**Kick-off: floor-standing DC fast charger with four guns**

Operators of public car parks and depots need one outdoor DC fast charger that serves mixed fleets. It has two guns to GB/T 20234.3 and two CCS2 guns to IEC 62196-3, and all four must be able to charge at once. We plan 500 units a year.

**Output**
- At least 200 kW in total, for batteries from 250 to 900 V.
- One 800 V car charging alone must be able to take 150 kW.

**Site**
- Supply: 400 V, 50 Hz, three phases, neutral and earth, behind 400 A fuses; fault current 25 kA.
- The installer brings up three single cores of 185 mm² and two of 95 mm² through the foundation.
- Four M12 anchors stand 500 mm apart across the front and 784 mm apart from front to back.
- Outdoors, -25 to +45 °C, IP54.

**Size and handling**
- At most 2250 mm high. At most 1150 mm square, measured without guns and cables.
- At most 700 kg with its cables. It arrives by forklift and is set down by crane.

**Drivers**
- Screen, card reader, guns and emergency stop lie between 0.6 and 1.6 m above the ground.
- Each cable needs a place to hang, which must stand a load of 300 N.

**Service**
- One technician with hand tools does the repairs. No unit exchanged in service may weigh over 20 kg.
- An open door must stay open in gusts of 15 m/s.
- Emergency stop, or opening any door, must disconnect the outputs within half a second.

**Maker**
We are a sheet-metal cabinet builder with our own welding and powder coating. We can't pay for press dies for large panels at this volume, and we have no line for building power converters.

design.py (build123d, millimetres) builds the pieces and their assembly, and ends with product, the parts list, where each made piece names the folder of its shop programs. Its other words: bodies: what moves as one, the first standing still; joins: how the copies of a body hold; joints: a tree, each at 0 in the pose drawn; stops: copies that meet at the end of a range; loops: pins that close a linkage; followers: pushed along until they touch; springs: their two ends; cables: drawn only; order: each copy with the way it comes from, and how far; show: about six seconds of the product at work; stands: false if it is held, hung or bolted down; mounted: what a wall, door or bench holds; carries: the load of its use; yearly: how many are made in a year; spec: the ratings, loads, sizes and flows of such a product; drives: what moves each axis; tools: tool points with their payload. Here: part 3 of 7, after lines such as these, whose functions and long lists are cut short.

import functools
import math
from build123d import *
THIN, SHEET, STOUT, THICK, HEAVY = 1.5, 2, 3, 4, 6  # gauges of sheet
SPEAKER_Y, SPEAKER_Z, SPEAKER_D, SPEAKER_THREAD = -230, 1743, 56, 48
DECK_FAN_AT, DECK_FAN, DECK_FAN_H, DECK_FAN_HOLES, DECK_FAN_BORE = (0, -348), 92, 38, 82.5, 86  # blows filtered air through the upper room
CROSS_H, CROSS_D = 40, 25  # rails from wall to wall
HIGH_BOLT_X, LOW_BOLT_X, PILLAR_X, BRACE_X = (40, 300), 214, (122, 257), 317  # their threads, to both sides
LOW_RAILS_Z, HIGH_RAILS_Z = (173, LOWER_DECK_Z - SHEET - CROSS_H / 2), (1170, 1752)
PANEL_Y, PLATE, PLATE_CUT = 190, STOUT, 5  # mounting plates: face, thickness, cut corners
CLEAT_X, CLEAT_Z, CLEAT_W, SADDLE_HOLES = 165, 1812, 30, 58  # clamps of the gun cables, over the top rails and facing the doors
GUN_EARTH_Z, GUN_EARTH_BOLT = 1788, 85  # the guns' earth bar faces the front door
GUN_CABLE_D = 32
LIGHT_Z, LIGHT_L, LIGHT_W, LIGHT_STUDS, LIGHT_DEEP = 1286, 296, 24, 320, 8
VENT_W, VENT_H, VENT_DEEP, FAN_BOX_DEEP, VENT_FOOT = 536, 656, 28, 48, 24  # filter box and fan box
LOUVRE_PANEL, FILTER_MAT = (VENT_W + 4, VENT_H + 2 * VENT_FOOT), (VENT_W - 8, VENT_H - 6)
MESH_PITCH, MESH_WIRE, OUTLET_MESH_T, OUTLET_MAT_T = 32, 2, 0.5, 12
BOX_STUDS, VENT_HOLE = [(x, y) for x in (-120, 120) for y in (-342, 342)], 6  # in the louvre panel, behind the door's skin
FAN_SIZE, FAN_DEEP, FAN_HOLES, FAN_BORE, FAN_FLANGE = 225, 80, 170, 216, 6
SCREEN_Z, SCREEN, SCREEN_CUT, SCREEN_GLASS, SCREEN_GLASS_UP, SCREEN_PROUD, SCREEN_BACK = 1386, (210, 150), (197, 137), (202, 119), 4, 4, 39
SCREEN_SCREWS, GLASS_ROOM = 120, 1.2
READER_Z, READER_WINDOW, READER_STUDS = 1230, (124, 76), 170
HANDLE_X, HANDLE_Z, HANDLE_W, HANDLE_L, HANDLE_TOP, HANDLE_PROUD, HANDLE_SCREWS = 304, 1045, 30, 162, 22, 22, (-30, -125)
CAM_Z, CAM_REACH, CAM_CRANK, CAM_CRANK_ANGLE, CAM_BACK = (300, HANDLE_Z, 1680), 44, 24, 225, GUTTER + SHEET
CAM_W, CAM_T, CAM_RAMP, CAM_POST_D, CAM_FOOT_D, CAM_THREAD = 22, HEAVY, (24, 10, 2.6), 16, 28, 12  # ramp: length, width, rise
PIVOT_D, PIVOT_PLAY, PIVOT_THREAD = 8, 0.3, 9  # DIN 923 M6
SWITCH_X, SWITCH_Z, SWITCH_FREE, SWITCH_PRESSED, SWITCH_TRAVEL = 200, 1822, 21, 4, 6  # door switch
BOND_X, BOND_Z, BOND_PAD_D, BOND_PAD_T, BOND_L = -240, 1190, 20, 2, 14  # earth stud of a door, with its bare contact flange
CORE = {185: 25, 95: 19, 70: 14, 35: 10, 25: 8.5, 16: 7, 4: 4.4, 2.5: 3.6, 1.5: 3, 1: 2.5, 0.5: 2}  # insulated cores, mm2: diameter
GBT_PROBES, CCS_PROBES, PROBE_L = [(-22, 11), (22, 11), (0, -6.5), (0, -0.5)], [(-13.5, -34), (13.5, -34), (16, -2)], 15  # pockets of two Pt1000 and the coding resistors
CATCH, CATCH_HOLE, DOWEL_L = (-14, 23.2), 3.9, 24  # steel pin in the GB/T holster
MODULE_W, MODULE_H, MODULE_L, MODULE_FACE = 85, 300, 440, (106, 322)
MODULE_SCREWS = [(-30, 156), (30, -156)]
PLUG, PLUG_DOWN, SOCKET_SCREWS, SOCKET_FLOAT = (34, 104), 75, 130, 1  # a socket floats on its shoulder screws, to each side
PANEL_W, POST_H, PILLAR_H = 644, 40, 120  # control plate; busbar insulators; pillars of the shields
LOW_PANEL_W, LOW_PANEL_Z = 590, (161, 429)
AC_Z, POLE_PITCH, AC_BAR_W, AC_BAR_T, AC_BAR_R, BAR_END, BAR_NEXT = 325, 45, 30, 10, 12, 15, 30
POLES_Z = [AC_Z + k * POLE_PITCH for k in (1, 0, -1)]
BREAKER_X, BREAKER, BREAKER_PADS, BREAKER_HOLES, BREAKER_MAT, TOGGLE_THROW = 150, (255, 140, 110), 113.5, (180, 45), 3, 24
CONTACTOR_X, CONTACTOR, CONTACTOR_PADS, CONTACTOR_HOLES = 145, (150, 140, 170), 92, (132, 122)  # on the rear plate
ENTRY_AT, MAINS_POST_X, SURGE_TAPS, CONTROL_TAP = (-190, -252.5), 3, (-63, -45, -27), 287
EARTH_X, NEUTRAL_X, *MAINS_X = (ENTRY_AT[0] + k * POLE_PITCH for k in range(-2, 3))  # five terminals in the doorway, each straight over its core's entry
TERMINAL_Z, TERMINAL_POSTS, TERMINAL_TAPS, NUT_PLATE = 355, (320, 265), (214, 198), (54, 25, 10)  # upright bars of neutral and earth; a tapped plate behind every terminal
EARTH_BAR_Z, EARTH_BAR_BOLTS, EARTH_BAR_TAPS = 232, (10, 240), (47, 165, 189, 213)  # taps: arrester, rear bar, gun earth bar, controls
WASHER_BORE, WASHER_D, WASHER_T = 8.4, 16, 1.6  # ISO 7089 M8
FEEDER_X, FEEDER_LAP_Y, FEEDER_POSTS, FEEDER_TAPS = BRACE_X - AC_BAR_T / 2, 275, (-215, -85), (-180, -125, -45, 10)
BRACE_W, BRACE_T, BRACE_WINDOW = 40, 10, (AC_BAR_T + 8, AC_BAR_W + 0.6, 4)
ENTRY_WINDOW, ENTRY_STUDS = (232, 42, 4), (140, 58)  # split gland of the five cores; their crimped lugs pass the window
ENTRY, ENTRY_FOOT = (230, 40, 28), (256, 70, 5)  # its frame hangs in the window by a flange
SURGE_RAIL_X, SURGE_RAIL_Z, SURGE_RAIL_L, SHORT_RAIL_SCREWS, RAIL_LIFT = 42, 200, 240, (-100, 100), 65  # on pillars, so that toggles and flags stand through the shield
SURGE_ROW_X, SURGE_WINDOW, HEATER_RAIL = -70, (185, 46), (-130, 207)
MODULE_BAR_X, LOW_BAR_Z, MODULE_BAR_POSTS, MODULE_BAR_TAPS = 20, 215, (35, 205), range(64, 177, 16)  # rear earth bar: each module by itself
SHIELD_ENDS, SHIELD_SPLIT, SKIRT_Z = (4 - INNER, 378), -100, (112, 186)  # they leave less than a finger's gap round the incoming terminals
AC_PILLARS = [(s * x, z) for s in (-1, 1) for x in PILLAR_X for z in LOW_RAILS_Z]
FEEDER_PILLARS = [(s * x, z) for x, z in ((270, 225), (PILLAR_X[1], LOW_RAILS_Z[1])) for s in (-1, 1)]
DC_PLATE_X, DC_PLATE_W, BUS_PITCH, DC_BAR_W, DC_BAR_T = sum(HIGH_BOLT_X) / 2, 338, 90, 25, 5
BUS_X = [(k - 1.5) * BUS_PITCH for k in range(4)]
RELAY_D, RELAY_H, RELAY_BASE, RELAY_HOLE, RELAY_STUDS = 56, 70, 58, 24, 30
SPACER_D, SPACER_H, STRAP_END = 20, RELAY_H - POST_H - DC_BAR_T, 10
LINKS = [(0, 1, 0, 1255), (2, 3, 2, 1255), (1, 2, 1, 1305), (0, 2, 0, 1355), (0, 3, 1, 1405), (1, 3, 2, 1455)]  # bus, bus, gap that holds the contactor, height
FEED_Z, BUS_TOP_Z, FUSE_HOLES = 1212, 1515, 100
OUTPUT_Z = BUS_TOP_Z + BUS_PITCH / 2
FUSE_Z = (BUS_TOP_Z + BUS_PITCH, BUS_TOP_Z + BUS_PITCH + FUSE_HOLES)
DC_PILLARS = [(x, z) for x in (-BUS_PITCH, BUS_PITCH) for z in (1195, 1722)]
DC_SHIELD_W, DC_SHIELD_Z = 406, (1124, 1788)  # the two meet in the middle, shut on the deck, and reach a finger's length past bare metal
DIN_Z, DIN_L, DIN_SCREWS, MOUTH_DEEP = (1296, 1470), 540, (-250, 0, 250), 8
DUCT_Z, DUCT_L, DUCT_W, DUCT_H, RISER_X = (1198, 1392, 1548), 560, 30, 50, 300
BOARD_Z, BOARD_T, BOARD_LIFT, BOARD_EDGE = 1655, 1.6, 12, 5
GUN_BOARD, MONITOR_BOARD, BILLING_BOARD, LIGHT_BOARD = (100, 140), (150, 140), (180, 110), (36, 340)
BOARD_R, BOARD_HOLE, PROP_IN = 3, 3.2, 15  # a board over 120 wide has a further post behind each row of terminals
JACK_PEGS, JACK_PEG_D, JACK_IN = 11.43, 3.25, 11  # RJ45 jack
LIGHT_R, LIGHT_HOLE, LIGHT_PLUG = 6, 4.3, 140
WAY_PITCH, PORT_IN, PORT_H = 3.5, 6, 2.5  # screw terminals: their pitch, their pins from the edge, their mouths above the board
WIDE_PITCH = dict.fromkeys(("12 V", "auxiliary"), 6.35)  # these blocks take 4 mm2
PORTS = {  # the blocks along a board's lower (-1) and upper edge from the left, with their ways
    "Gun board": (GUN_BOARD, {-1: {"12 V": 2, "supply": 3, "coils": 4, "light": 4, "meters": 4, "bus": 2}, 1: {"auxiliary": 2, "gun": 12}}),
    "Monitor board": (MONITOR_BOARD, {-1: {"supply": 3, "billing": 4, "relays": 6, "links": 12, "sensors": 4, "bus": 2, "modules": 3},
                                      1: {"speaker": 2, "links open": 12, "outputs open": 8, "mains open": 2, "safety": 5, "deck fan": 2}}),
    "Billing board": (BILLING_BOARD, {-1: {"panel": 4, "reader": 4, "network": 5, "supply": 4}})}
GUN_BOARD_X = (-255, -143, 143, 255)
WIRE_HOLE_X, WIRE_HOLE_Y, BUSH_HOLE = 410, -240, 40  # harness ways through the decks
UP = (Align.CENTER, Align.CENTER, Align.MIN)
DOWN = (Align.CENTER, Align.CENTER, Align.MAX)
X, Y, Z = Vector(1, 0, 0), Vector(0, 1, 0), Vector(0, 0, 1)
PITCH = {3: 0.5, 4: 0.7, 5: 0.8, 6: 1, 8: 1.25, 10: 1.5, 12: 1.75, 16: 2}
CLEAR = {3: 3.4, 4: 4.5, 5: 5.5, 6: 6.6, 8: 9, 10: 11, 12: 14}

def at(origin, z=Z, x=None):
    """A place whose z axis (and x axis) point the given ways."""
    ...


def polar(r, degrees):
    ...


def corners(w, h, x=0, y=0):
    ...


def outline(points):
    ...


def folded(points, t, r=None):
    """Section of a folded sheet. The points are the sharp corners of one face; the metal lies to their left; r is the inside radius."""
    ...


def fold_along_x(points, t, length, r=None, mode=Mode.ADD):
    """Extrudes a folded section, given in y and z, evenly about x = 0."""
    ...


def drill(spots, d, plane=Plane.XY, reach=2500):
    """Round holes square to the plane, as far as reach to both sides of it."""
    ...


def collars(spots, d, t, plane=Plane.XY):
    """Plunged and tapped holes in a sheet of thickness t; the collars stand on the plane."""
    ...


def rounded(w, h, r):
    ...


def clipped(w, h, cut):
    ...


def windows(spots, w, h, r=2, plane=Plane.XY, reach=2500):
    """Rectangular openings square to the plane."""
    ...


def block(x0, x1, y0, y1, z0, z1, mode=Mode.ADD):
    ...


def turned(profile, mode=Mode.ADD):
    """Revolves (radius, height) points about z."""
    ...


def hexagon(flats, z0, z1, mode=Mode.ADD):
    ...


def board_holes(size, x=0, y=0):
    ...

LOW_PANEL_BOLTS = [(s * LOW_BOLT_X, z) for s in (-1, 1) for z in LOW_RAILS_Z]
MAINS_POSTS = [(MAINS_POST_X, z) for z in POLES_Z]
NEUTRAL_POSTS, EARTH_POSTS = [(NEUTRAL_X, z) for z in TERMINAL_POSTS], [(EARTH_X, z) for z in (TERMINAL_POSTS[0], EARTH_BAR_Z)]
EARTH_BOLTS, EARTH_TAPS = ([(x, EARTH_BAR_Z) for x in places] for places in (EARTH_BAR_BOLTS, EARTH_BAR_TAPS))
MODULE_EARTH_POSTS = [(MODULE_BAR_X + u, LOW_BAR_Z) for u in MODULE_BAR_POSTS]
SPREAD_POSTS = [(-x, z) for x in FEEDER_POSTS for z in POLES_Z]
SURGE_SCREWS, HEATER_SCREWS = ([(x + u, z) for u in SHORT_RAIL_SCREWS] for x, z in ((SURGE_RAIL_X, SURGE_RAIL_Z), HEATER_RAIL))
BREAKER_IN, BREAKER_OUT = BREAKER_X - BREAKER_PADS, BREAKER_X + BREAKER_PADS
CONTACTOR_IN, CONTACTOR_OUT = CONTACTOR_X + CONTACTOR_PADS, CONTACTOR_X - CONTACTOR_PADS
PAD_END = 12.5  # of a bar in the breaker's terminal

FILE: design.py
def mounting_plate(width, z0, z1, threads):
    """The collars of its M5 threads stand at the back."""
    extrude(Pos(0, (z0 + z1) / 2) * clipped(width, z1 - z0, PLATE_CUT), amount=PLATE, dir=-Z)
    collars([(x, -z) for x, z in threads], 5, PLATE, -Plane.XY.offset(-PLATE))


def make_ac_plate():
    with BuildPart() as plate:
        mounting_plate(LOW_PANEL_W, *LOW_PANEL_Z, corners(*BREAKER_HOLES, BREAKER_X, AC_Z) + SURGE_SCREWS)
        drill(LOW_PANEL_BOLTS + AC_PILLARS + EARTH_TAPS, CLEAR[6])
        drill(MAINS_POSTS + NEUTRAL_POSTS + EARTH_POSTS + EARTH_BOLTS, CLEAR[8])
    return plate.part


def make_feeder_plate():
    with BuildPart() as plate:
        mounting_plate(LOW_PANEL_W, *LOW_PANEL_Z, FEEDER_PILLARS[:2] + HEATER_SCREWS + corners(*CONTACTOR_HOLES, -CONTACTOR_X, AC_Z))
        drill(LOW_PANEL_BOLTS + FEEDER_PILLARS[2:], CLEAR[6])
        drill(SPREAD_POSTS + MODULE_EARTH_POSTS, CLEAR[8])
    return plate.part


def make_breaker_mat():
    with BuildPart() as mat:
        extrude(rounded(BREAKER[0] + 4, BREAKER[1] + 10, 2), amount=BREAKER_MAT)
        drill(corners(*BREAKER_HOLES), CLEAR[5])
    return mat.part


def flat_bar(width, thick, x0, x1, holes):
    """A straight bar along x; holes are (x, diameter)."""
    with BuildPart() as bar:
        block(x0, x1, -width / 2, width / 2, 0, thick)
        for x, d in holes:
            drill([(x, 0)], d)
    return bar.part


def mains_bar(pole):
    """Bar end 30 for the installer's lug; the ends are stepped so that the three cables pass each other."""
    x = MAINS_X[pole] - BREAKER_IN
    holes = [(x, CLEAR[10]), (x + BAR_NEXT, CLEAR[10]), (MAINS_POST_X - BREAKER_IN, CLEAR[8]), (0, CLEAR[10]), (SURGE_TAPS[pole] - BREAKER_IN, 6)]  # tapped M6 for the arrester
    return flat_bar(AC_BAR_W, AC_BAR_T, x - BAR_END, PAD_END, holes)


def make_long_mains_bar():
    return mains_bar(0)


def make_middle_mains_bar():
    return mains_bar(1)


def make_short_mains_bar():
    return mains_bar(2)


def make_terminal_bar():
    """Neutral or earth, standing upright. All its other screws come from the back, so that the core lies on a flush face."""
    threads = [(z - TERMINAL_Z, d) for d, heights in ((8, (*TERMINAL_POSTS, EARTH_BAR_Z)), (6, TERMINAL_TAPS)) for z in heights]
    return flat_bar(AC_BAR_W, AC_BAR_T, TERMINAL_TAPS[-1] - TERMINAL_Z - STRAP_END, BAR_NEXT + BAR_END, [(0, CLEAR[10]), (BAR_NEXT, CLEAR[10]), *threads])


def make_nut_plate():
    """Held behind a bar end by its second hole, so that a lug is bolted on with one tool from the front."""
    length, width, thick = NUT_PLATE
    return flat_bar(width, thick, (BAR_NEXT - length) / 2, (BAR_NEXT + length) / 2, [(0, 10), (BAR_NEXT, 10)])  # tapped M10


def make_main_earth_bar():
    """Lies on the plate, behind the incoming cores."""
    holes = [(EARTH_X, CLEAR[8])] + [(x, 8) for x in EARTH_BAR_BOLTS] + [(x, 6) for x in EARTH_BAR_TAPS]  # tapped M8 and M6
    return flat_bar(AC_BAR_W, AC_BAR_T, EARTH_X - BAR_END, EARTH_BAR_BOLTS[1] + BAR_END, holes)


def make_module_earth_bar():
    holes = [(0, CLEAR[10])] + [(x, CLEAR[8]) for x in MODULE_BAR_POSTS] + [(x, 6) for x in MODULE_BAR_TAPS]  # tapped M6
    return flat_bar(AC_BAR_W, AC_BAR_T, -BAR_END, MODULE_BAR_POSTS[1] + BAR_END, holes)


def make_feeder_bar():
    """From the breaker to the back, past the edges of the plates; the origin is the inside corner."""
    lap, hole = FEEDER_LAP_Y + PANEL_Y + POST_H, BREAKER_OUT - FEEDER_X
    with BuildPart() as bar:
        extrude(folded([(0, lap + BAR_END), (0, 0), (hole - PAD_END, 0)], AC_BAR_T, AC_BAR_R), amount=AC_BAR_W / 2, both=True)
        drill([(hole, 0)], CLEAR[10], Plane.XZ)
        drill([(CONTROL_TAP - FEEDER_X, 0)], 6, Plane.XZ)  # tapped M6 for the auxiliaries
        drill([(lap, 0)], CLEAR[10], Plane.YZ)
    return bar.part


def make_link_bar():
    """From a feeder bar to the contactor; the origin is the outside corner."""
    lap, hole = FEEDER_LAP_Y - PANEL_Y - POST_H, CONTACTOR_IN - FEEDER_X
    with BuildPart() as bar:
        extrude(folded([(hole - BAR_END, 0), (0, 0), (0, lap + BAR_END)], AC_BAR_T, AC_BAR_R), amount=AC_BAR_W / 2, both=True)
        drill([(hole, 0)], CLEAR[10], Plane.XZ)
        drill([(lap, 0)], CLEAR[10], Plane.YZ)
    return bar.part


def make_spreader_bar():
    """Runs from the contactor under the back of the modules and takes their mains leads."""
    holes = [(0, CLEAR[10])] + [(CONTACTOR_OUT - x, CLEAR[8]) for x in FEEDER_POSTS] + [(CONTACTOR_OUT - x, 6) for x in FEEDER_TAPS]  # tapped M6
    return flat_bar(AC_BAR_W, AC_BAR_T, -BAR_END, CONTACTOR_OUT - FEEDER_POSTS[0] + BAR_END, holes)


def make_feeder_brace():
    """Holds the three feeder bars apart in a short circuit."""
    with BuildPart() as brace:
        extrude(Pos(0, sum(LOW_PANEL_Z) / 2) * rounded(BRACE_W, LOW_PANEL_Z[1] - LOW_PANEL_Z[0], 3), amount=BRACE_T)
        windows([(0, z) for z in POLES_Z], *BRACE_WINDOW)
        drill([(0, z) for z in LOW_RAILS_Z], 7)
    return brace.part


def ac_shield(x0, x1, pillars, openings=()):
    with BuildPart() as shield:
        extrude(Pos((x0 + x1) / 2, sum(LOW_PANEL_Z) / 2) * rounded(x1 - x0, LOW_PANEL_Z[1] - LOW_PANEL_Z[0] - 2, 5), amount=STOUT)
        for middle, size, radius in openings:
            windows([middle], *size, radius)
        drill(pillars, 7)
    return shield.part


def make_terminal_shield():
    return ac_shield(SHIELD_ENDS[0], SHIELD_SPLIT - 1, AC_PILLARS)


def make_breaker_shield():
    row = (SURGE_ROW_X + SURGE_WINDOW[0] / 2 - 3, SURGE_RAIL_Z)
    return ac_shield(SHIELD_SPLIT + 1, SHIELD_ENDS[1], AC_PILLARS, [((BREAKER_X, AC_Z), (54, 28), 3), (row, SURGE_WINDOW, 3)])


def make_shield_skirt():
    """Closes the gap under the front shields; turned over, it serves the other side. Its corner clears the small breakers."""
    with BuildPart() as skirt:
        with BuildSketch() as plan:
            add(Pos((SHIELD_ENDS[0] - 1) / 2, sum(SKIRT_Z) / 2) * rounded(-1 - SHIELD_ENDS[0], SKIRT_Z[1] - SKIRT_Z[0], 0))
            with Locations((0, LOW_PANEL_Z[0] + 2)):
                Rectangle(2 * (SURGE_ROW_X + SURGE_WINDOW[0] - 3), SURGE_WINDOW[1], align=(Align.CENTER, Align.MIN), mode=Mode.SUBTRACT)
            fillet(plan.vertices(), 3)
        extrude(amount=STOUT)
        drill(AC_PILLARS, 7)
    return skirt.part


def make_feeder_shield():
    return ac_shield(-PANEL_W / 2, PANEL_W / 2, FEEDER_PILLARS, [((-CONTACTOR_X, AC_Z), (94, 104), 3)])


# ======================================================================== DC section: one pole's plate, seen from the rear door

HIGH_PANEL_Z = (HIGH_RAILS_Z[0] - CROSS_H / 2, HIGH_RAILS_Z[1] + CROSS_H / 2)
DC_PLATE_BOLTS = [(x - DC_PLATE_X, z) for x in HIGH_BOLT_X for z in HIGH_RAILS_Z]
LINK_RELAYS = [Pos(BUS_X[gap] + BUS_PITCH / 2, z) for _, _, gap, z in LINKS]
OUTPUT_RELAYS = [Pos(x, OUTPUT_Z) * Rot(0, 0, 90) for x in BUS_X]
RELAY_SCREWS = [tuple((place * Pos(s * RELAY_HOLE, s * RELAY_HOLE)).position)[:2] for place in LINK_RELAYS + OUTPUT_RELAYS for s in (-1, 1)]
LINK_POSTS = [(BUS_X[bus], z) for a, b, _, z in LINKS for bus in (a, b)]
TOP_POSTS, FUSE_POSTS = [(x, BUS_TOP_Z) for x in BUS_X], [(x, z) for x in BUS_X for z in FUSE_Z]
STRAP_SPAN = (BUS_PITCH - RELAY_STUDS) / 2
GUN_EARTH_TAPS, CANOPY_BOND = (-60, -36, 60, 36, 12, -12), (35, -40)  # guns 1 to 4, the feed and the canopy; the stud under the roof


def make_dc_plate():
    with BuildPart() as plate:
        mounting_plate(DC_PLATE_W, *HIGH_PANEL_Z, RELAY_SCREWS + DC_PILLARS)
        drill(DC_PLATE_BOLTS, CLEAR[6])
        collars([(x, -z) for x, z in LINK_POSTS + TOP_POSTS + FUSE_POSTS], 8, PLATE, -Plane.XY.offset(-PLATE))
    return plate.part


def make_group_bus():
    heights = sorted({FEED_Z, BUS_TOP_Z, *(z for *_, z in LINKS)})
    return flat_bar(DC_BAR_W, DC_BAR_T, -DC_BAR_W / 2, BUS_TOP_Z - FEED_Z + DC_BAR_W / 2, [(z - FEED_Z, CLEAR[8]) for z in heights])


def strap(span):
    return flat_bar(DC_BAR_W, DC_BAR_T, -STRAP_END, span + STRAP_END, [(0, CLEAR[8]), (span, CLEAR[8])])


def make_short_strap():
    return strap(STRAP_SPAN)


def make_long_strap():
    return strap(STRAP_SPAN + BUS_PITCH)


def spacer(height):
    with BuildPart() as part:
        Cylinder(SPACER_D / 2, height, align=UP)
        chamfer(part.edges().filter_by(GeomType.CIRCLE), 0.5)
        drill([(0, 0)], CLEAR[8])
    return part.part


def make_bus_spacer():
    return spacer(SPACER_H)


def make_earth_spacer():
    return spacer(POST_H)


def make_short_earth_spacer():
    return spacer(POST_H - AC_BAR_T)


def make_gun_earth_bar():
    holes = [(s * GUN_EARTH_BOLT, CLEAR[6]) for s in (-1, 1)] + [(x, 6) for x in GUN_EARTH_TAPS]  # tapped M6
    return flat_bar(AC_BAR_W, AC_BAR_T, -GUN_EARTH_BOLT - BAR_END, GUN_EARTH_BOLT + BAR_END, holes)


def make_dc_shield():
    with BuildPart() as shield:
        extrude(Pos((DC_SHIELD_W - DC_PLATE_W) / 2, sum(DC_SHIELD_Z) / 2) * rounded(DC_SHIELD_W, DC_SHIELD_Z[1] - DC_SHIELD_Z[0], 5), amount=STOUT)
        drill(DC_PILLARS, 7)
    return shield.part


def make_cable_saddle():
    """Clamps a gun cable on the cleat rail."""
    y, foot, top = GUN_CABLE_D / 2, SADDLE_HOLES / 2 + 10, GUN_CABLE_D - 1
    with BuildPart() as saddle:
        fold_along_x([(-foot, 0), (-y, 0), (-y, top), (y, top), (y, 0), (foot, 0)], SHEET, 25)
        drill([(0, s * SADDLE_HOLES / 2) for s in (-1, 1)], CLEAR[6])
    return saddle.part


# ======================================================================== Controls

CONTROL_BOLTS = [(s * HIGH_BOLT_X[1], z) for s in (-1, 1) for z in HIGH_RAILS_Z]
RAIL_SCREWS = [(x, z) for x in DIN_SCREWS for z in DIN_Z]
RISER_Z, RISER_L = (DUCT_Z[0] + DUCT_Z[2]) / 2, DUCT_Z[2] - DUCT_Z[0] + 40
DUCT_SCREWS = [(s * (DUCT_L / 2 - 30), z) for s in (-1, 1) for z in DUCT_Z] + corners(2 * RISER_X, RISER_L - 60, 0, RISER_Z)
BOARD_POSTS = board_holes(MONITOR_BOARD, 0, BOARD_Z) + [spot for x in GUN_BOARD_X for spot in board_holes(GUN_BOARD, x, BOARD_Z)]


def make_control_plate():
    with BuildPart() as plate:
        mounting_plate(PANEL_W, *HIGH_PANEL_Z, RAIL_SCREWS + DUCT_SCREWS)
        drill(CONTROL_BOLTS, CLEAR[6])
        drill(BOARD_POSTS, 4.2)  # clinch standoffs M3
    return plate.part


def port(piece, name, way=None):
    """Where a way (from 1) of a board's terminal block stands, or its middle. The blocks are spread evenly between the corner screws."""
    (width, height), edges = PORTS[piece]
    edge = next(edge for edge, blocks in edges.items() if name in blocks)
    spans = [ways * WIDE_PITCH.get(key, WAY_PITCH) for key, ways in edges[edge].items()]
    k, room = list(edges[edge]).index(name), width - 4 * BOARD_EDGE
    middle = (room - sum(spans)) / len(spans) * (k + 0.5) + (sum(spans[:k]) + spans[k] / 2) - room / 2
    return round(middle, 1) + (edge * WIDE_PITCH.get(name, WAY_PITCH) * ((edges[edge][name] + 1) / 2 - way) if way else 0), edge * (height / 2 - PORT_IN)


def board(size):
    with BuildPart() as part:
        extrude(rounded(*size, BOARD_R), amount=BOARD_T)
        drill(board_holes(size), BOARD_HOLE)
    return part.part


def make_gun_board():
    return board(GUN_BOARD)


def make_monitor_board():
    return board(MONITOR_BOARD)


def jack_pegs():
    return [(port("Billing board", "network")[0] + s * JACK_PEGS / 2, JACK_IN - BILLING_BOARD[1] / 2) for s in (-1, 1)]


def make_billing_board():
    with BuildPart() as part:
        add(board(BILLING_BOARD))
        drill(jack_pegs(), JACK_PEG_D)
    return part.part


def make_light_board():
    with BuildPart() as part:
        extrude(rounded(*LIGHT_BOARD, LIGHT_R), amount=BOARD_T)
        drill([(0, s * LIGHT_STUDS / 2) for s in (-1, 1)], LIGHT_HOLE)
    return part.part


# ======================================================================== Standard parts

FLANGE_BOLT = {5: (8, 5.4, 11.8, 1), 6: (10, 6.6, 14.2, 1.1), 8: (13, 8.1, 18, 1.2), 10: (15, 9.2, 22.3, 1.5), 12: (16, 11.5, 26.6, 1.8)}  # DIN 6921: flats, height, flange, its edge
BAR_BOLT = {6: (10, 4, 14, 1.5), 8: (13, 5.3, 18, 2), 10: (16, 6.4, 23, 2.5)}  # DIN 6900-5: flats, height, conical washer, its thickness
LOCK_WASHER = {6: (11, 0.7, 12), 10: (18, 0.9, 16)}  # DIN 6900-4: outside, thickness, teeth
NUT_GRAMS = {4: 1.3, 5: 2.1, 6: 3.8, 8: 8, 10: 13}
FLANGE_NUT = {4: (7, 4.6, 10, 0.8), 5: (8, 5, 11.8, 1), 6: (10, 6, 14.2, 1.1), 8: (13, 8, 17.9, 1.2), 10: (15, 10, 21.8, 1.5)}  # DIN 6923
PAN_HEAD = {3: (5.6, 2.4), 3.5: (6.6, 2.9), 4: (8, 3.1), 5: (9.5, 3.7)}  # ISO 7045
CAP_HEAD = {4: (7, 3), 5: (8.5, 4)}  # ISO 4762: head, key
SHOULDER_SCREW = {5: (7, 7, 11, 2.7), 6: (PIVOT_D, PIVOT_THREAD, 13, 3.1)}  # DIN 923: shoulder, length of thread, head, its height
GLANDS = {50: (10, 55, 39, 9.4, GUN_CABLE_D)}  # thread length, flats, height, hexagon's height, bore when closed on its cable
GLAND_NUTS = {50: (60, 5)}  # flats, thickness


def shank(d, length):
    return [(0, -length), (0.4 * d, -length), (d / 2, 0.1 * d - length), (d / 2, 0)]


def flange_bolt(d, length):
    flats, height, flange, edge = FLANGE_BOLT[d]
    with BuildPart() as bolt:
        turned(shank(d, length) + [(flange / 2, 0), (flange / 2, edge), (0, edge)])
        hexagon(flats, edge, height)
    return bolt.part


def washer_bolt(d, length):
    """A hexagon screw with a captive washer, drawn tight; z = 0 is under the washer."""
    flats, height, washer, thick = BAR_BOLT[d]
    with BuildPart() as bolt:
        turned(shank(d, length - thick) + [(washer / 2, 0), (washer / 2, 0.8 * thick), (flats / 2 + 0.2, thick), (0, thick)])
        hexagon(flats, thick, thick + height)
    return bolt.part


def flange_nut(d):
    flats, height, flange, edge = FLANGE_NUT[d]
    with BuildPart() as nut:
        Cylinder(flange / 2, edge, align=UP)
        hexagon(flats, edge, height)
        drill([(0, 0)], d)
    return nut.part


def pan_screw(d, length):
    across, height = PAN_HEAD[d]
    with BuildPart() as screw:
        turned(shank(d, length) + [(across / 2, 0), (across / 2, 0.45 * height), (0.3 * across, height), (0, height)])
        for w, h in ((0.45 * across, 0.15 * d), (0.15 * d, 0.45 * across)):
            block(-w / 2, w / 2, -h / 2, h / 2, height / 2, height, Mode.SUBTRACT)
    return screw.part


def cap_screw(d, length):
    across, key = CAP_HEAD[d]
    with BuildPart() as screw:
        turned(shank(d, length) + [(across / 2, 0), (across / 2, d), (0, d)])
        hexagon(key, d / 2, d, Mode.SUBTRACT)
    return screw.part

def make_cover_screw():
    with BuildPart() as screw:
        turned(shank(4, 8) + [(3.8, 0), (3.8, 0.3), (3.45, 0.9), (1.55, 2.2), (0, 2.2)])
        hexagon(2.5, 0.9, 3, Mode.SUBTRACT)
    return screw.part


def pivot_screw(grip, d=6):
    """z = 0 is the shoulder's end."""
    (shoulder, thread, across, height), neck = SHOULDER_SCREW[d], grip + PIVOT_PLAY
    with BuildPart() as screw:
        turned(shank(d, thread) + [(shoulder / 2, 0), (shoulder / 2, neck), (across / 2, neck), (across / 2, neck + height), (0, neck + height)])
        block(-7, 7, -0.8, 0.8, neck + height - 1.4, neck + 4, Mode.SUBTRACT)
    return screw.part


def weld_stud(d, length):
    with BuildPart() as stud:
        Cylinder(d / 2 + 0.75, 1, align=UP)
        chamfer(stud.edges().group_by(Axis.Z)[-1], 0.25)
        Cylinder(d / 2 - 0.33 * PITCH[d], 2, align=UP)  # plain neck, where the rolled thread runs out
        with Locations((0, 0, 2)):
            Cylinder(d / 2, length - 2, align=UP)
        chamfer(stud.edges().group_by(Axis.Z)[-1], 0.6 * PITCH[d])
    return stud.part


def make_earth_stud():
    pad, top = BOND_PAD_D / 2, BOND_PAD_T + BOND_L
    return ring([(0, 0), (pad, 0), (pad, BOND_PAD_T), (3, BOND_PAD_T), (3, top - 0.6), (2.4, top), (0, top)])


def clinch_stud(d, length):
    return ring([(0, 0), (d / 2, 0), (d / 2, length - 0.12 * d), (0.38 * d, length), (0, length)])


def make_weld_nut():
    with BuildPart() as nut:
        hexagon(19, 0, 10)
        drill([(0, 0)], 12)
    return nut.part


def ring(profile):
    with BuildPart() as part:
        turned(profile)
    return part.part


def make_clinch_nut():
    return ring([(3, -0.9), (4.35, -0.9), (4.35, 0), (5.5, 0), (5.5, 4), (3, 4)])


def make_board_standoff():
    return ring([(1.5, 0), (2.1, 0), (2.1, BOARD_LIFT), (1.5, BOARD_LIFT)])


def earth_bolt(d, length):
    """A hexagon screw with a captive serrated washer; z = 0 is under the washer."""
    (outside, thick, teeth), (flats, height) = LOCK_WASHER[d], BAR_BOLT[d][:2]
    with BuildPart() as bolt:
        turned(shank(d, length - thick) + [(outside / 2, 0), (outside / 2, thick), (0, thick)])
        with PolarLocations(outside / 2, teeth):
            Box(2.6, 0.6, thick, align=UP, mode=Mode.SUBTRACT)
        hexagon(flats, thick, thick + height)
    return bolt.part


def make_dowel_pin():
    return ring([(0, 0), (1.6, 0), (2, 0.4), (2, DOWEL_L - 0.4), (1.6, DOWEL_L), (0, DOWEL_L)])


def make_grommet():
    r = BUSH_HOLE / 2
    return ring([(r - 4, -3), (r + 1, -3), (r + 2, 0), (r, 0), (r, SHEET), (r + 3, SHEET), (r + 3, SHEET + 3), (r - 4, SHEET + 3)])


def make_drain_valve():
    r = CLEAR[12] / 2
    return ring([(0.5, -16), (2, -16), (r + 1, -STOUT - 1), (r + 1, -STOUT), (r, -STOUT), (r, 0), (r + 3, 0), (r + 3, 1), (r - 2, 1), (r - 2, -STOUT)])


def make_knurled_nut():
    return ring([(2.5, 0), (5, 0), (5, 7.5), (10, 7.5), (10, 11.5), (2.5, 11.5)])  # DIN 466 M5


def make_roof_bolt():
    with BuildPart() as bolt:
        turned([(0, -25), (7.4, -25), (8, -24.4), (8, 0), (0, 0)])
        hexagon(24, 0, 10)
    return bolt.part


def make_washer():
    return ring([(WASHER_BORE / 2, 0), (WASHER_D / 2, 0), (WASHER_D / 2, WASHER_T), (WASHER_BORE / 2, WASHER_T)])


def make_sealing_washer():
    return ring([(8.25, 0), (16, 0), (16, SHEET), (8.25, SHEET)])


def gland(d):
    thread, flats, height, hexagon_h, bore = GLANDS[d]
    with BuildPart() as body:
        turned([(0, -thread), (d / 2, -thread), (d / 2, 0), (0.48 * flats, 0), (0.48 * flats, 0.72 * height), (0.42 * flats, 0.9 * height), (bore / 2 + 2.5, height), (0, height)])
        hexagon(flats, 0, hexagon_h)
        hexagon(flats, hexagon_h + 1.5, 0.64 * height)
        drill([(0, 0)], bore)
    return body.part


def make_split_gland():
    """Its halves are laid round the cores once the lugs are bolted on; screws from above draw the rubber inserts tight."""
    with BuildPart() as frame:
        extrude(rounded(*ENTRY_FOOT[:2], 4), amount=ENTRY_FOOT[2])
        extrude(rounded(*ENTRY[:2], 4), amount=-ENTRY[2])
        for section, places in ((185, MAINS_X), (95, (NEUTRAL_X, EARTH_X))):
            drill([(x - ENTRY_AT[0], 0) for x in places], CORE[section])
        drill(corners(*ENTRY_STUDS), CLEAR[5])
        with Locations((0, 0, ENTRY_FOOT[2])):
            with GridLocations(POLE_PITCH, 0, 4, 1):
                Cylinder(CAP_HEAD[5][0] / 2, 5, align=UP)
    return frame.part


def gland_nut(d):
    flats, thick = GLAND_NUTS[d]
    with BuildPart() as nut:
        hexagon(flats, 0, thick)
        drill([(0, 0)], d)
    return nut.part


def lug(hole, width, thick, bore, barrel, reach, length):
    """A tube lug whose palm lies on z = 0; the barrel runs toward -y from reach to length."""
    with BuildPart() as part:
        extrude(Pos(0, (0.45 * width - reach - 3) / 2) * rounded(width, 0.45 * width + reach + 3, width / 4), amount=thick)
        with Locations(at((0, -reach, barrel / 2 + 0.05), -Y)):
            Cylinder(barrel / 2, length - reach, align=UP)
        with Locations(at((0, -reach - 4, barrel / 2 + 0.05), -Y)):
            Cylinder(bore / 2, length, align=UP, mode=Mode.SUBTRACT)
        drill([(0, 0)], hole)
    return part.part


MAINS_LUG, NEUTRAL_LUG = (10.5, 36, 6, 19, 25, 32, 80), (10.5, 26, 5, 13.5, 18, 24, 62)
GUN_LUG, FEED_LUG, SMALL_LUG = (8.4, 24, DC_BAR_T, 11.5, 16, 20, 50), (8.4, 17, 3, 8.2, 12, 16, 38), (6.4, 13, 2, 5.5, 8.5, 12, 28)
EARTH_LUG, LINK_LUG, RING_LUG = (6.4, 14, 2, 7, 10, 12, 28), (10.5, 19, 2, 7, 10, 16, 34), (6.4, 11, 1, 2.3, 4.3, 10, 20)
ANGLE_LUG_REACH, ANGLE_LUG_H, PROBE_LUG = 16, 20, (5.3, 10, 0.8, 3, 5, 8, 20)


def lug_sleeve(size):
    """Shrunk over a lug's barrel and the end of its core."""
    barrel, reach, length = size[4:]
    with BuildPart() as sleeve:
        with Locations(at((0, -reach - 3.5, barrel / 2 + 0.05), -Y)):
            Cylinder(barrel / 2 + 1.2, length - reach + 8, align=UP)
            Cylinder(barrel / 2 - 0.3, length, align=UP, mode=Mode.SUBTRACT)
    return sleeve.part


def make_angle_lug():
    with BuildPart() as part:
        extrude(Pos(7.25, 0) * rounded(27.5, 13, 5), amount=2)
        with Locations((ANGLE_LUG_REACH, 0, 2)):
            Cylinder(4.25, ANGLE_LUG_H - 2, align=UP)
            Cylinder(2.75, ANGLE_LUG_H, align=UP, mode=Mode.SUBTRACT)
        drill([(0, 0)], 6.4)
    return part.part


def make_insulator():
    with BuildPart() as post:
        Cylinder(13, POST_H, align=UP)
        hexagon(30, 8, POST_H - 8)
        with Locations((0, 0, 0), (0, 0, POST_H)):
            Cylinder(4, 30, mode=Mode.SUBTRACT)
    return post.part


def stud_insulator(height):
    with BuildPart() as post:
        Cylinder(12, height, align=UP)
        hexagon(25, 8, height - 8)
        Cylinder(4, 10, align=DOWN)
        with Locations((0, 0, height)):
            Hole(4, 15)
    return post.part


def pillar(flats, height):
    with BuildPart() as part:
        hexagon(flats, 0, height)
        Cylinder(2.5, 8, align=DOWN)
        with Locations((0, 0, height)):
            Hole(2.5, 12)
    return part.part


def din_rail(length):
    """DIN rail 35 x 7.5."""
    half = [(13.5, 0), (13.5, 6.5), (17.5, 6.5), (17.5, 7.5), (12.5, 7.5), (12.5, 1)]
    with BuildPart() as rail:
        extrude(Plane.YZ * outline(half + [(-y, z) for y, z in half[::-1]]), amount=length / 2, both=True)
        count = int(length / 2 - 15) // 25
        windows([(25 * k, 0) for k in range(-count, count + 1)], 15, 5.3, 2.5)
    return rail.part


def din_device(width, height, depth, nose, shoulder, poles, toggle=False):
    """DIN foot: the rail's face is at z = 5.5."""
    with BuildPart() as case:
        Box(width, height, shoulder + 5.5, align=UP)
        Box(width, nose, depth + 5.5, align=UP)
        Box(width + 2, 32, 5.5, align=UP, mode=Mode.SUBTRACT)
        block(-width, width, -17.6, 17.6, 4.3, 5.5, Mode.SUBTRACT)
        with Locations((0, 0, 0.55 * shoulder + 5.5)):
            with GridLocations(width / poles, height, poles, 2):
                Box(min(0.75 * width / poles, 9), 2 * MOUTH_DEEP, 8, mode=Mode.SUBTRACT)  # terminals
        if toggle:
            block(3 - width / 2, width / 2 - 3, 2, 9, depth, depth + 13)
    return case.part


def duct(length, branches=()):
    w = DUCT_W / 2
    half = [(w, 0), (w, DUCT_H - 5), (w - 2, DUCT_H - 4), (w - 2, DUCT_H - 2), (w - 1.3, DUCT_H - 2), (w - 1.3, DUCT_H), (w - 3.2, DUCT_H), (w - 3.2, DUCT_H - 5), (w - 1.5, DUCT_H - 6), (w - 1.5, 2)]
    with BuildPart() as part:
        extrude(Plane.YZ * outline(half + [(-y, z) for y, z in half[::-1]]), amount=length / 2, both=True)
        count = int(length / 2 - 10) // 20
        windows([(20 * k, DUCT_H / 2) for k in range(-count, count + 1)], 8, DUCT_H - 18, 0, Plane.XZ)
        for x in branches:  # fingers broken out
            windows([(x, DUCT_H / 2)], DUCT_W - 4, DUCT_H - 18, 0, Plane.XZ)
        drill([(s * (length / 2 - 30), 0) for s in (-1, 1)], CLEAR[5])
    return part.part


def duct_lid(length):
    w = DUCT_W / 2
    half = [(w - 1.25, 0), (w - 1.25, -2.05), (w - 1.9, -2.05), (w - 1.25, -3.6), (w, -3.6), (w, 1.3)]
    with BuildPart() as part:
        extrude(Plane.YZ * outline(half + [(-y, z) for y, z in half[::-1]]), amount=length / 2, both=True)
    return part.part


# ======================================================================== Bought units


def make_breaker_case():
    """Lying on its side: the current runs along x."""
    length, width, depth = BREAKER
    with BuildPart() as case:
        Box(length, width, depth, align=UP)
        with Locations((0, 0, POST_H - BREAKER_MAT - 4)):
            with GridLocations(length, POLE_PITCH, 2, 3):
                Box(56, 31.5, depth, align=UP, mode=Mode.SUBTRACT)
            with GridLocations(2 * BREAKER_PADS, POLE_PITCH, 2, 3):
                Cylinder(8, 16, align=DOWN, mode=Mode.SUBTRACT)
        drill(corners(*BREAKER_HOLES), 5.4)
        block(-12 - TOGGLE_THROW / 2, 12 + TOGGLE_THROW / 2, -11.1, 11.1, depth - 12, depth, Mode.SUBTRACT)
    return case.part


def make_breaker_pads():
    with BuildPart() as pads:
        with Locations((0, 0, POST_H - BREAKER_MAT)):
            with GridLocations(2 * BREAKER_PADS, POLE_PITCH, 2, 3):
                Box(28, 30, 4, align=DOWN)
                Cylinder(8, 12, align=DOWN)
                Cylinder(5, 12, align=DOWN, mode=Mode.SUBTRACT)
    return pads.part


def make_breaker_toggle():
    with BuildPart() as toggle:
        block(TOGGLE_THROW / 2 - 12, TOGGLE_THROW / 2 + 12, -11, 11, BREAKER[2] - 12, BREAKER[2] + 34)
        chamfer(toggle.edges().group_by(Axis.Z)[-1], 3)
    return toggle.part


def make_contactor_case():
    length, width, depth = CONTACTOR
    with BuildPart() as case:
        Box(length, width, 110, align=UP)
        Box(90, 100, depth, align=UP)
        with Locations((0, 0, 10)):
            with GridLocations(length, width, 2, 2):
                Box(38, 38, depth, align=UP, mode=Mode.SUBTRACT)
        with Locations((0, 0, 90)):
            with GridLocations(length, 8, 2, 11):
                Box(8, 3, 24, mode=Mode.SUBTRACT)  # vents of the arc chutes
        drill(corners(*CONTACTOR_HOLES), CLEAR[5])
    return case.part


def make_contactor_tabs():
    with BuildPart() as tabs:
        with Locations((0, 0, POST_H)):
            with GridLocations(2 * CONTACTOR_PADS, POLE_PITCH, 2, 3):
                Box(2 * CONTACTOR_PADS - CONTACTOR[0], 28, 6, align=DOWN)
                Cylinder(8, 12, align=DOWN)
                Cylinder(5, 12, align=DOWN, mode=Mode.SUBTRACT)
    return tabs.part


def make_dc_contactor():
    with BuildPart() as case:
        extrude(rounded(RELAY_BASE, RELAY_BASE, 5), amount=6)
        Cylinder(RELAY_D / 2, RELAY_H - 3, align=UP)
        fillet(case.edges().group_by(Axis.Z)[-1], 2)
        Box(2, 44, RELAY_H + 14, align=UP)  # barrier between the terminals
        with Locations(*[(s * RELAY_STUDS / 2, 0, RELAY_H) for s in (-1, 1)]):
            Cylinder(8, 16, align=DOWN, mode=Mode.SUBTRACT)
        drill([(s * RELAY_HOLE, s * RELAY_HOLE) for s in (-1, 1)], CLEAR[5])
    return case.part


def make_dc_contactor_poles():
    with BuildPart() as poles:
        with Locations(*[(s * RELAY_STUDS / 2, 0, RELAY_H) for s in (-1, 1)]):
            Cylinder(8, 16, align=DOWN)
            Cylinder(4, 14, align=DOWN, mode=Mode.SUBTRACT)
    return poles.part


def make_dc_fuse_body():
    with BuildPart() as body:
        extrude(Plane.XZ * Pos(0, 1.5) * rounded(51, 51, 5), amount=30, both=True)
    return body.part


def make_dc_fuse_tags():
    with BuildPart() as tags:
        for s in (-1, 1):
            block(-12.5, 12.5, s * 30, s * (FUSE_HOLES / 2 + 12), 0, STOUT)
            block(-22, 22, s * 30, s * 34, -20.5, 23.5)
        drill([(0, s * FUSE_HOLES / 2) for s in (-1, 1)], CLEAR[8])
    return tags.part


def make_shunt():
    with BuildPart() as shunt:
        for s in (-1, 1):
            block(-12.5, 12.5, s * 30, s * (FUSE_HOLES / 2 + 12), 0, STOUT)
            block(-12.5, 12.5, s * 24, s * 36, 0, 18)
        for z in (3, 8, 13):
            block(-11, 11, -24, 24, z, z + 1.5)
        drill([(0, s * FUSE_HOLES / 2) for s in (-1, 1)], CLEAR[8])
    return shunt.part


# A power module: z = 0 is the back of its face, and the case runs toward -z.
MODULE_FANS = [(0, y) for y in (-96, 0, 96)]
MODULE_BOARD_X = MODULE_W / 2 - 7  # the boards' faces


def make_module_case():
    with BuildPart() as case:
        extrude(rounded(MODULE_W, MODULE_H, 2), amount=-MODULE_L)
        extrude(rounded(MODULE_W - 2, MODULE_H - 2, 1), amount=1 - MODULE_L, mode=Mode.SUBTRACT)
        windows([(0, 2 + 12 * k) for k in range(12)], MODULE_W - 13, 9, 0)
        windows([(s * 31, -PLUG_DOWN) for s in (-1, 1)], 10, 120, 0)
    return case.part


def make_module_face():
    with BuildPart() as face:
        extrude(rounded(*MODULE_FACE, 3), amount=SHEET)
        for k in range(-3, 4):
            windows([(0, y + 10 * k) for _, y in MODULE_FANS], 2 * round(math.sqrt(38**2 - (10 * k) ** 2)), 7, 0)
        drill(MODULE_SCREWS, 6.5)
        with Locations(*[(MODULE_FACE[0] / 2 - 8, y, SHEET) for y in (-60, 60)]):  # handle
            Cylinder(3.5, 30, align=UP)
        with Locations(at((MODULE_FACE[0] / 2 - 8, 0, 32), Y)):
            Cylinder(5, 136)
    return face.part


def make_module_fans():
    with BuildPart() as fans:
        with Locations(*MODULE_FANS):
            Box(80, 80, 38, align=DOWN)
            Cylinder(38, 38, align=DOWN, mode=Mode.SUBTRACT)
            Cylinder(17, 38, align=DOWN)
            with PolarLocations(27, 5):
                with Locations(Pos(0, 0, -19) * Rot(40, 0, 0)):
                    Box(24, 1.5, 30)
    return fans.part


def make_module_boards():
    """The rectifier's and the converter's, face to face, with what they carry."""
    with BuildPart() as boards:
        for s in (-1, 1):
            block(s * (MODULE_BOARD_X + 2), s * MODULE_BOARD_X, -144, 144, -50, 8 - MODULE_L)
            with Locations(*[at((s * (MODULE_BOARD_X + 2), y, z), X * s) for y in (-136, 136) for z in (-60, -240, -420)]):
                Cylinder(3, 4, align=UP)
        add([module_sinks(), module_windings(), module_capacitors()])
    return boards.part


def module_sinks():
    with BuildPart() as sinks:
        for s in (-1, 1):
            block(-s * MODULE_BOARD_X, s * (8 - MODULE_BOARD_X), s * 62, s * 136, -70, -330)
            for k in range(10):
                block(-s * MODULE_BOARD_X, s * 25, s * (62 + 8 * k), s * (64 + 8 * k), -70, -330)
    return sinks.part


def module_windings():
    """Three boost chokes and two transformers."""
    with BuildPart() as windings:
        with Locations(*[at((-MODULE_BOARD_X, y, z), X) for y, z in ((-28, -90), (28, -125), (-28, -160))]):
            Cylinder(29, 36, align=UP)
            Cylinder(10, 36, align=UP, mode=Mode.SUBTRACT)
        for y in (-42, 42):
            block(MODULE_BOARD_X, MODULE_BOARD_X - 56, y - 33, y + 33, -364, -392)
            with Locations(at((MODULE_BOARD_X - 10, y, -378), -X)):
                Cylinder(26, 36, align=UP)
    return windings.part


def module_capacitors():
    with BuildPart() as cans:
        with Locations(*[at((-MODULE_BOARD_X, y, z), X) for y in (-40, 0, 40) for z in (-220, -260)]):
            Cylinder(17.5, 60, align=UP)
    return cans.part


def make_module_plug():
    with BuildPart() as plug:
        extrude(Pos(0, -PLUG_DOWN, -MODULE_L) * rounded(*PLUG, 3), amount=-12)
        chamfer(plug.edges().group_by(Axis.Z)[0], 1.5)
    return plug.part


SOCKET_WAYS = [(x, y) for y in (-36, 0, 36) for x in (-9, 9)]  # L1, L2, L3, earth, plus, minus
SOCKET_SIGNALS, SOCKET_BACK = [(-9, 50), (9, 50)], 24  # CAN in and out


def make_module_socket():
    """z = 0 on the back of the backplane; the cables leave toward +z."""
    with BuildPart() as socket:
        extrude(Plane.XY.offset(-18) * rounded(PLUG[0] + 6, PLUG[1] + 8, 4), amount=18 + SOCKET_BACK)
        extrude(rounded(PLUG[0] + 10, SOCKET_SCREWS + 16, 4), amount=HEAVY)
        extrude(Plane.XY.offset(-18) * rounded(PLUG[0] + 0.4, PLUG[1] + 0.4, 3), amount=10.2, mode=Mode.SUBTRACT)
        drill(SOCKET_WAYS, 12, Plane.XY.offset(SOCKET_BACK), 12)
        drill(SOCKET_SIGNALS, 5, Plane.XY.offset(SOCKET_BACK), 12)
        drill([(0, s * SOCKET_SCREWS / 2) for s in (-1, 1)], SHOULDER_SCREW[5][0] + 2 * SOCKET_FLOAT)
    return socket.part


def make_module_screw():
    with BuildPart() as screw:
        turned(shank(5, 8) + [(4.5, 0), (4.5, 9), (0, 9)])
        block(-5, 5, -0.6, 0.6, 7.5, 9, Mode.SUBTRACT)
    return screw.part


def make_fan_frame():
    with BuildPart() as frame:
        for z in (0, FAN_DEEP - FAN_FLANGE):
            extrude(Plane.XY.offset(z) * rounded(FAN_SIZE, FAN_SIZE, 40), amount=FAN_FLANGE)
        Cylinder(FAN_BORE / 2 + 3, FAN_DEEP, align=UP)
        with GridLocations(FAN_HOLES, FAN_HOLES, 2, 2):
            Cylinder(6, FAN_DEEP, align=UP)
        drill([(0, 0)], FAN_BORE)
        drill(corners(FAN_HOLES, FAN_HOLES), CLEAR[5])
        for turn in (45, 135):
            Box(FAN_BORE + 4, 8, FAN_FLANGE, rotation=(0, 0, turn), align=UP)
        turned([(0, 0), (46, 0), (46, 10), (38, 10), (38, 58), (4.05, 58), (4.05, 14), (0, 14)])  # stator and bearings
    return frame.part


def make_fan_rotor():
    with BuildPart() as rotor:
        with PolarLocations(72, 5):
            with Locations(Pos(0, 0, 42) * Rot(35, 0, 0)):
                Box(76, 80, 2)
        Cylinder(FAN_BORE / 2 - 2, FAN_DEEP, align=UP, mode=Mode.INTERSECT)
        Cylinder(43, FAN_DEEP, align=UP, mode=Mode.SUBTRACT)
        turned([(0, 14), (4, 14), (4, 64), (40, 64), (40, 13), (46, 13), (46, 66), (42, 70), (0, 70)])
    return rotor.part


def make_fan_guard():
    with BuildPart() as guard:
        with BuildSketch():
            for r in range(110, 10, -11):
                Circle(r + 1)
                Circle(r - 1, mode=Mode.SUBTRACT)
            Circle(12)
            for turn in (45, 135):
                Rectangle(FAN_HOLES * math.sqrt(2), 3, rotation=turn)
            with GridLocations(FAN_HOLES, FAN_HOLES, 2, 2):
                Circle(6)
                Circle(CLEAR[5] / 2, mode=Mode.SUBTRACT)
        extrude(amount=SHEET)
    return guard.part


def make_filter_mat():
    with BuildPart() as mat:
        Box(*FILTER_MAT, VENT_DEEP - SHEET - 1, align=UP)
    return mat.part


def wire_mesh(outside, t):
    w, h = FILTER_MAT
    with BuildPart() as mesh:
        with BuildSketch():
            Rectangle(*outside)
            with GridLocations(MESH_PITCH, MESH_PITCH, w // MESH_PITCH, h // MESH_PITCH):  # a fine weave drawn as a coarse grid
                Rectangle(MESH_PITCH - MESH_WIRE, MESH_PITCH - MESH_WIRE, mode=Mode.SUBTRACT)
        extrude(amount=t)
    return mesh.part


def make_insect_mesh():
    return wire_mesh(FILTER_MAT, 1)


def make_outlet_mesh():
    """Clamped between the rear louvres and the fan box."""
    with BuildPart() as mesh:
        add(wire_mesh(LOUVRE_PANEL, OUTLET_MESH_T))
        drill(BOX_STUDS, VENT_HOLE)
    return mesh.part


def make_outlet_mat():
    with BuildPart() as mat:
        Box(*FILTER_MAT, OUTLET_MAT_T, align=UP)
    return mat.part


def make_deck_fan_frame():
    with BuildPart() as frame:
        extrude(rounded(DECK_FAN, DECK_FAN, 5), amount=DECK_FAN_H)
        drill([(0, 0)], DECK_FAN_BORE + 2)
        drill(corners(DECK_FAN_HOLES, DECK_FAN_HOLES), CLEAR[4])
        for turn in (45, 135):
            Box(DECK_FAN, 4, 3, rotation=(0, 0, turn), align=UP)
        turned([(0, 0), (21, 0), (21, 4), (17, 4), (17, 29), (2.05, 29), (2.05, 7), (0, 7)])  # stator and bearings
    return frame.part


def make_deck_fan_rotor():
    with BuildPart() as rotor:
        with PolarLocations(30, 7):
            with Locations(Pos(0, 0, 20) * Rot(50, 0, 0)):
                Box(28, 26, 1.5)
        Cylinder(DECK_FAN_BORE / 2, DECK_FAN_H, align=UP, mode=Mode.INTERSECT)
        Cylinder(19.5, DECK_FAN_H, align=UP, mode=Mode.SUBTRACT)
        turned([(0, 7), (2, 7), (2, 32), (18.5, 32), (18.5, 6), (21, 6), (21, 33), (19, 35), (0, 35)])
    return rotor.part


def make_touch_panel():
    with BuildPart() as housing:
        extrude(rounded(*SCREEN, 2), amount=SCREEN_PROUD)
        extrude(rounded(SCREEN_CUT[0] - 1, SCREEN_CUT[1] - 1, 2), amount=-SCREEN_BACK)
        windows([(0, SCREEN_GLASS_UP)], *(size + 2 * GLASS_ROOM for size in SCREEN_GLASS), 0, Plane.XY.offset(SCREEN_PROUD), 1.5)
        drill([(s * SCREEN_SCREWS / 2, 0) for s in (-1, 1)], 4, Plane.XY.offset(-SCREEN_BACK), 10)
    return housing.part


def make_touch_glass():
    with BuildPart() as glass:
        extrude(Pos(0, SCREEN_GLASS_UP, SCREEN_PROUD) * rounded(*SCREEN_GLASS, 0), amount=-1.5)
    return glass.part


def make_card_reader():
    with BuildPart() as reader:
        block(-55, 55, -36, 36, 3, 18)
        block(-READER_STUDS / 2 - 7, READER_STUDS / 2 + 7, -9, 9, 0, 6)
        block(6 - READER_STUDS / 2, READER_STUDS / 2 - 6, -10, 10, 0, 3, Mode.SUBTRACT)
        drill([(s * READER_STUDS / 2, 0) for s in (-1, 1)], CLEAR[4])
    return reader.part


def make_handle_housing():
    with BuildPart() as housing:
        extrude(Pos(0, HANDLE_TOP - HANDLE_L / 2) * rounded(HANDLE_W, HANDLE_L, 4), amount=8)
        Cylinder(11, CAM_BACK, align=DOWN)
        drill([(0, 0)], 12.1)
        drill([(0, y) for y in HANDLE_SCREWS], 5, reach=7)
        with BuildSketch(Plane.XY.offset(8)):
            SlotArc(CenterArc((0, 0), 10, 180, 90), 3)  # ends the quarter turn
        extrude(amount=-3, mode=Mode.SUBTRACT)
    return housing.part


def make_handle_lever():
    low = HANDLE_TOP - HANDLE_L + 2
    with BuildPart() as lever:
        extrude(Plane.YZ * outline([(low, 8), (HANDLE_TOP - 3, 8), (-2, HANDLE_PROUD), (low, HANDLE_PROUD)]), amount=HANDLE_W / 2 - 2, both=True)
        fillet(lever.edges().filter_by(Axis.X).group_by(Axis.Z)[-1], 3)
        with Locations((0, 0, 8)):
            Cylinder(6, CAM_BACK + 8, align=DOWN)
            with Locations((0, -10)):
                Cylinder(1.5, 2.5, align=DOWN)
        Box(8, 8, CAM_BACK + CAM_T - 0.2, align=DOWN)
        drill([(0, 0)], 6, Plane.XY.offset(-CAM_BACK), 9)
        with Locations((0, low + 22, HANDLE_PROUD)):
            Cylinder(7, 1, mode=Mode.SUBTRACT)  # key barrel
            Box(2, 8, 8, mode=Mode.SUBTRACT)
    return lever.part


def make_switch_body():
    with BuildPart() as body:
        extrude(Pos(0, -21.5) * rounded(31, 67, 2), amount=30)
        drill([(-10, 0), (10, 0)], 4.3)
        drill([(0, 12.5)], 8.2, Plane.XZ.offset(-12), 15)
        drill([(0, 15)], 20, Plane.XZ.offset(55), 9)  # cable entry
        windows([(0, -30.5)], 28, 43, 0, Plane.XY.offset(30), 0.5)  # lid
    return body.part


def make_switch_plunger():
    with BuildPart() as plunger:
        with Locations(at((0, SWITCH_FREE, 12.5), -Y)):
            Cylinder(4, 17, align=UP)
    return plunger.part


def make_stop_body():
    return ring([(0, -13), (11, -13), (11, 0), (14.75, 0), (14.75, 10), (13.75, 11), (9.15, 11), (9.15, 5), (0, 5)])  # 22 mm device


def make_stop_head():
    with BuildPart() as button:
        turned([(0, 10), (9, 10), (9, 20), (20, 20), (20, 39), (0, 39)])
        fillet(button.edges().group_by(Axis.Z)[-1], 9)
    return button.part


def make_stop_nut():
    return ring([(11, -SHEET), (14.5, -SHEET), (14.5, -SHEET - 6), (11, -SHEET - 6)])


def make_stop_contacts():
    with BuildPart() as contacts:
        block(-14.75, 14.75, -14.75, 14.75, -13, -19)
        for s in (-1, 1):
            block(s * 0.15, s * 9.85, -19, 19, -19, -47)
    return contacts.part


def make_loudspeaker():
    r, thread = SPEAKER_D / 2, SPEAKER_THREAD / 2
    with BuildPart() as speaker:
        turned([(0, -24), (14, -24), (14, -14), (thread, -14), (thread, 0), (r, 0), (r, 1.5), (r - 1.5, 2.5), (0, 2.5)])
        drill([(0, 0)] + [polar(7 * k, 60 * n / k) for k in (1, 2, 3) for n in range(6 * k)], 3.5, Plane.XY.offset(2.5), 2)
    return speaker.part


def make_loudspeaker_nut():
    return ring([(SPEAKER_THREAD / 2, -SHEET), (SPEAKER_D / 2, -SHEET), (SPEAKER_D / 2, -SHEET - 6), (SPEAKER_THREAD / 2, -SHEET - 6)])


def make_antenna():
    return ring([(0, -14), (6, -14), (6, 0), (24, 0), (23, 9), (17, 14), (0, 15)])


def make_antenna_nut():
    with BuildPart() as nut:
        hexagon(17, -SHEET - 5, -SHEET)
        drill([(0, 0)], 12)
    return nut.part


def make_heat_probe():
    return ring([(0, 0), (1.5, 0), (1.5, PROBE_L), (0, PROBE_L)])


def make_coding_resistor():
    return ring([(0, 0), (1.5, 0), (1.5, PROBE_L - 1), (1.3, PROBE_L), (0, PROBE_L)])


def make_exhaust_probe():
    return lug(*PROBE_LUG)
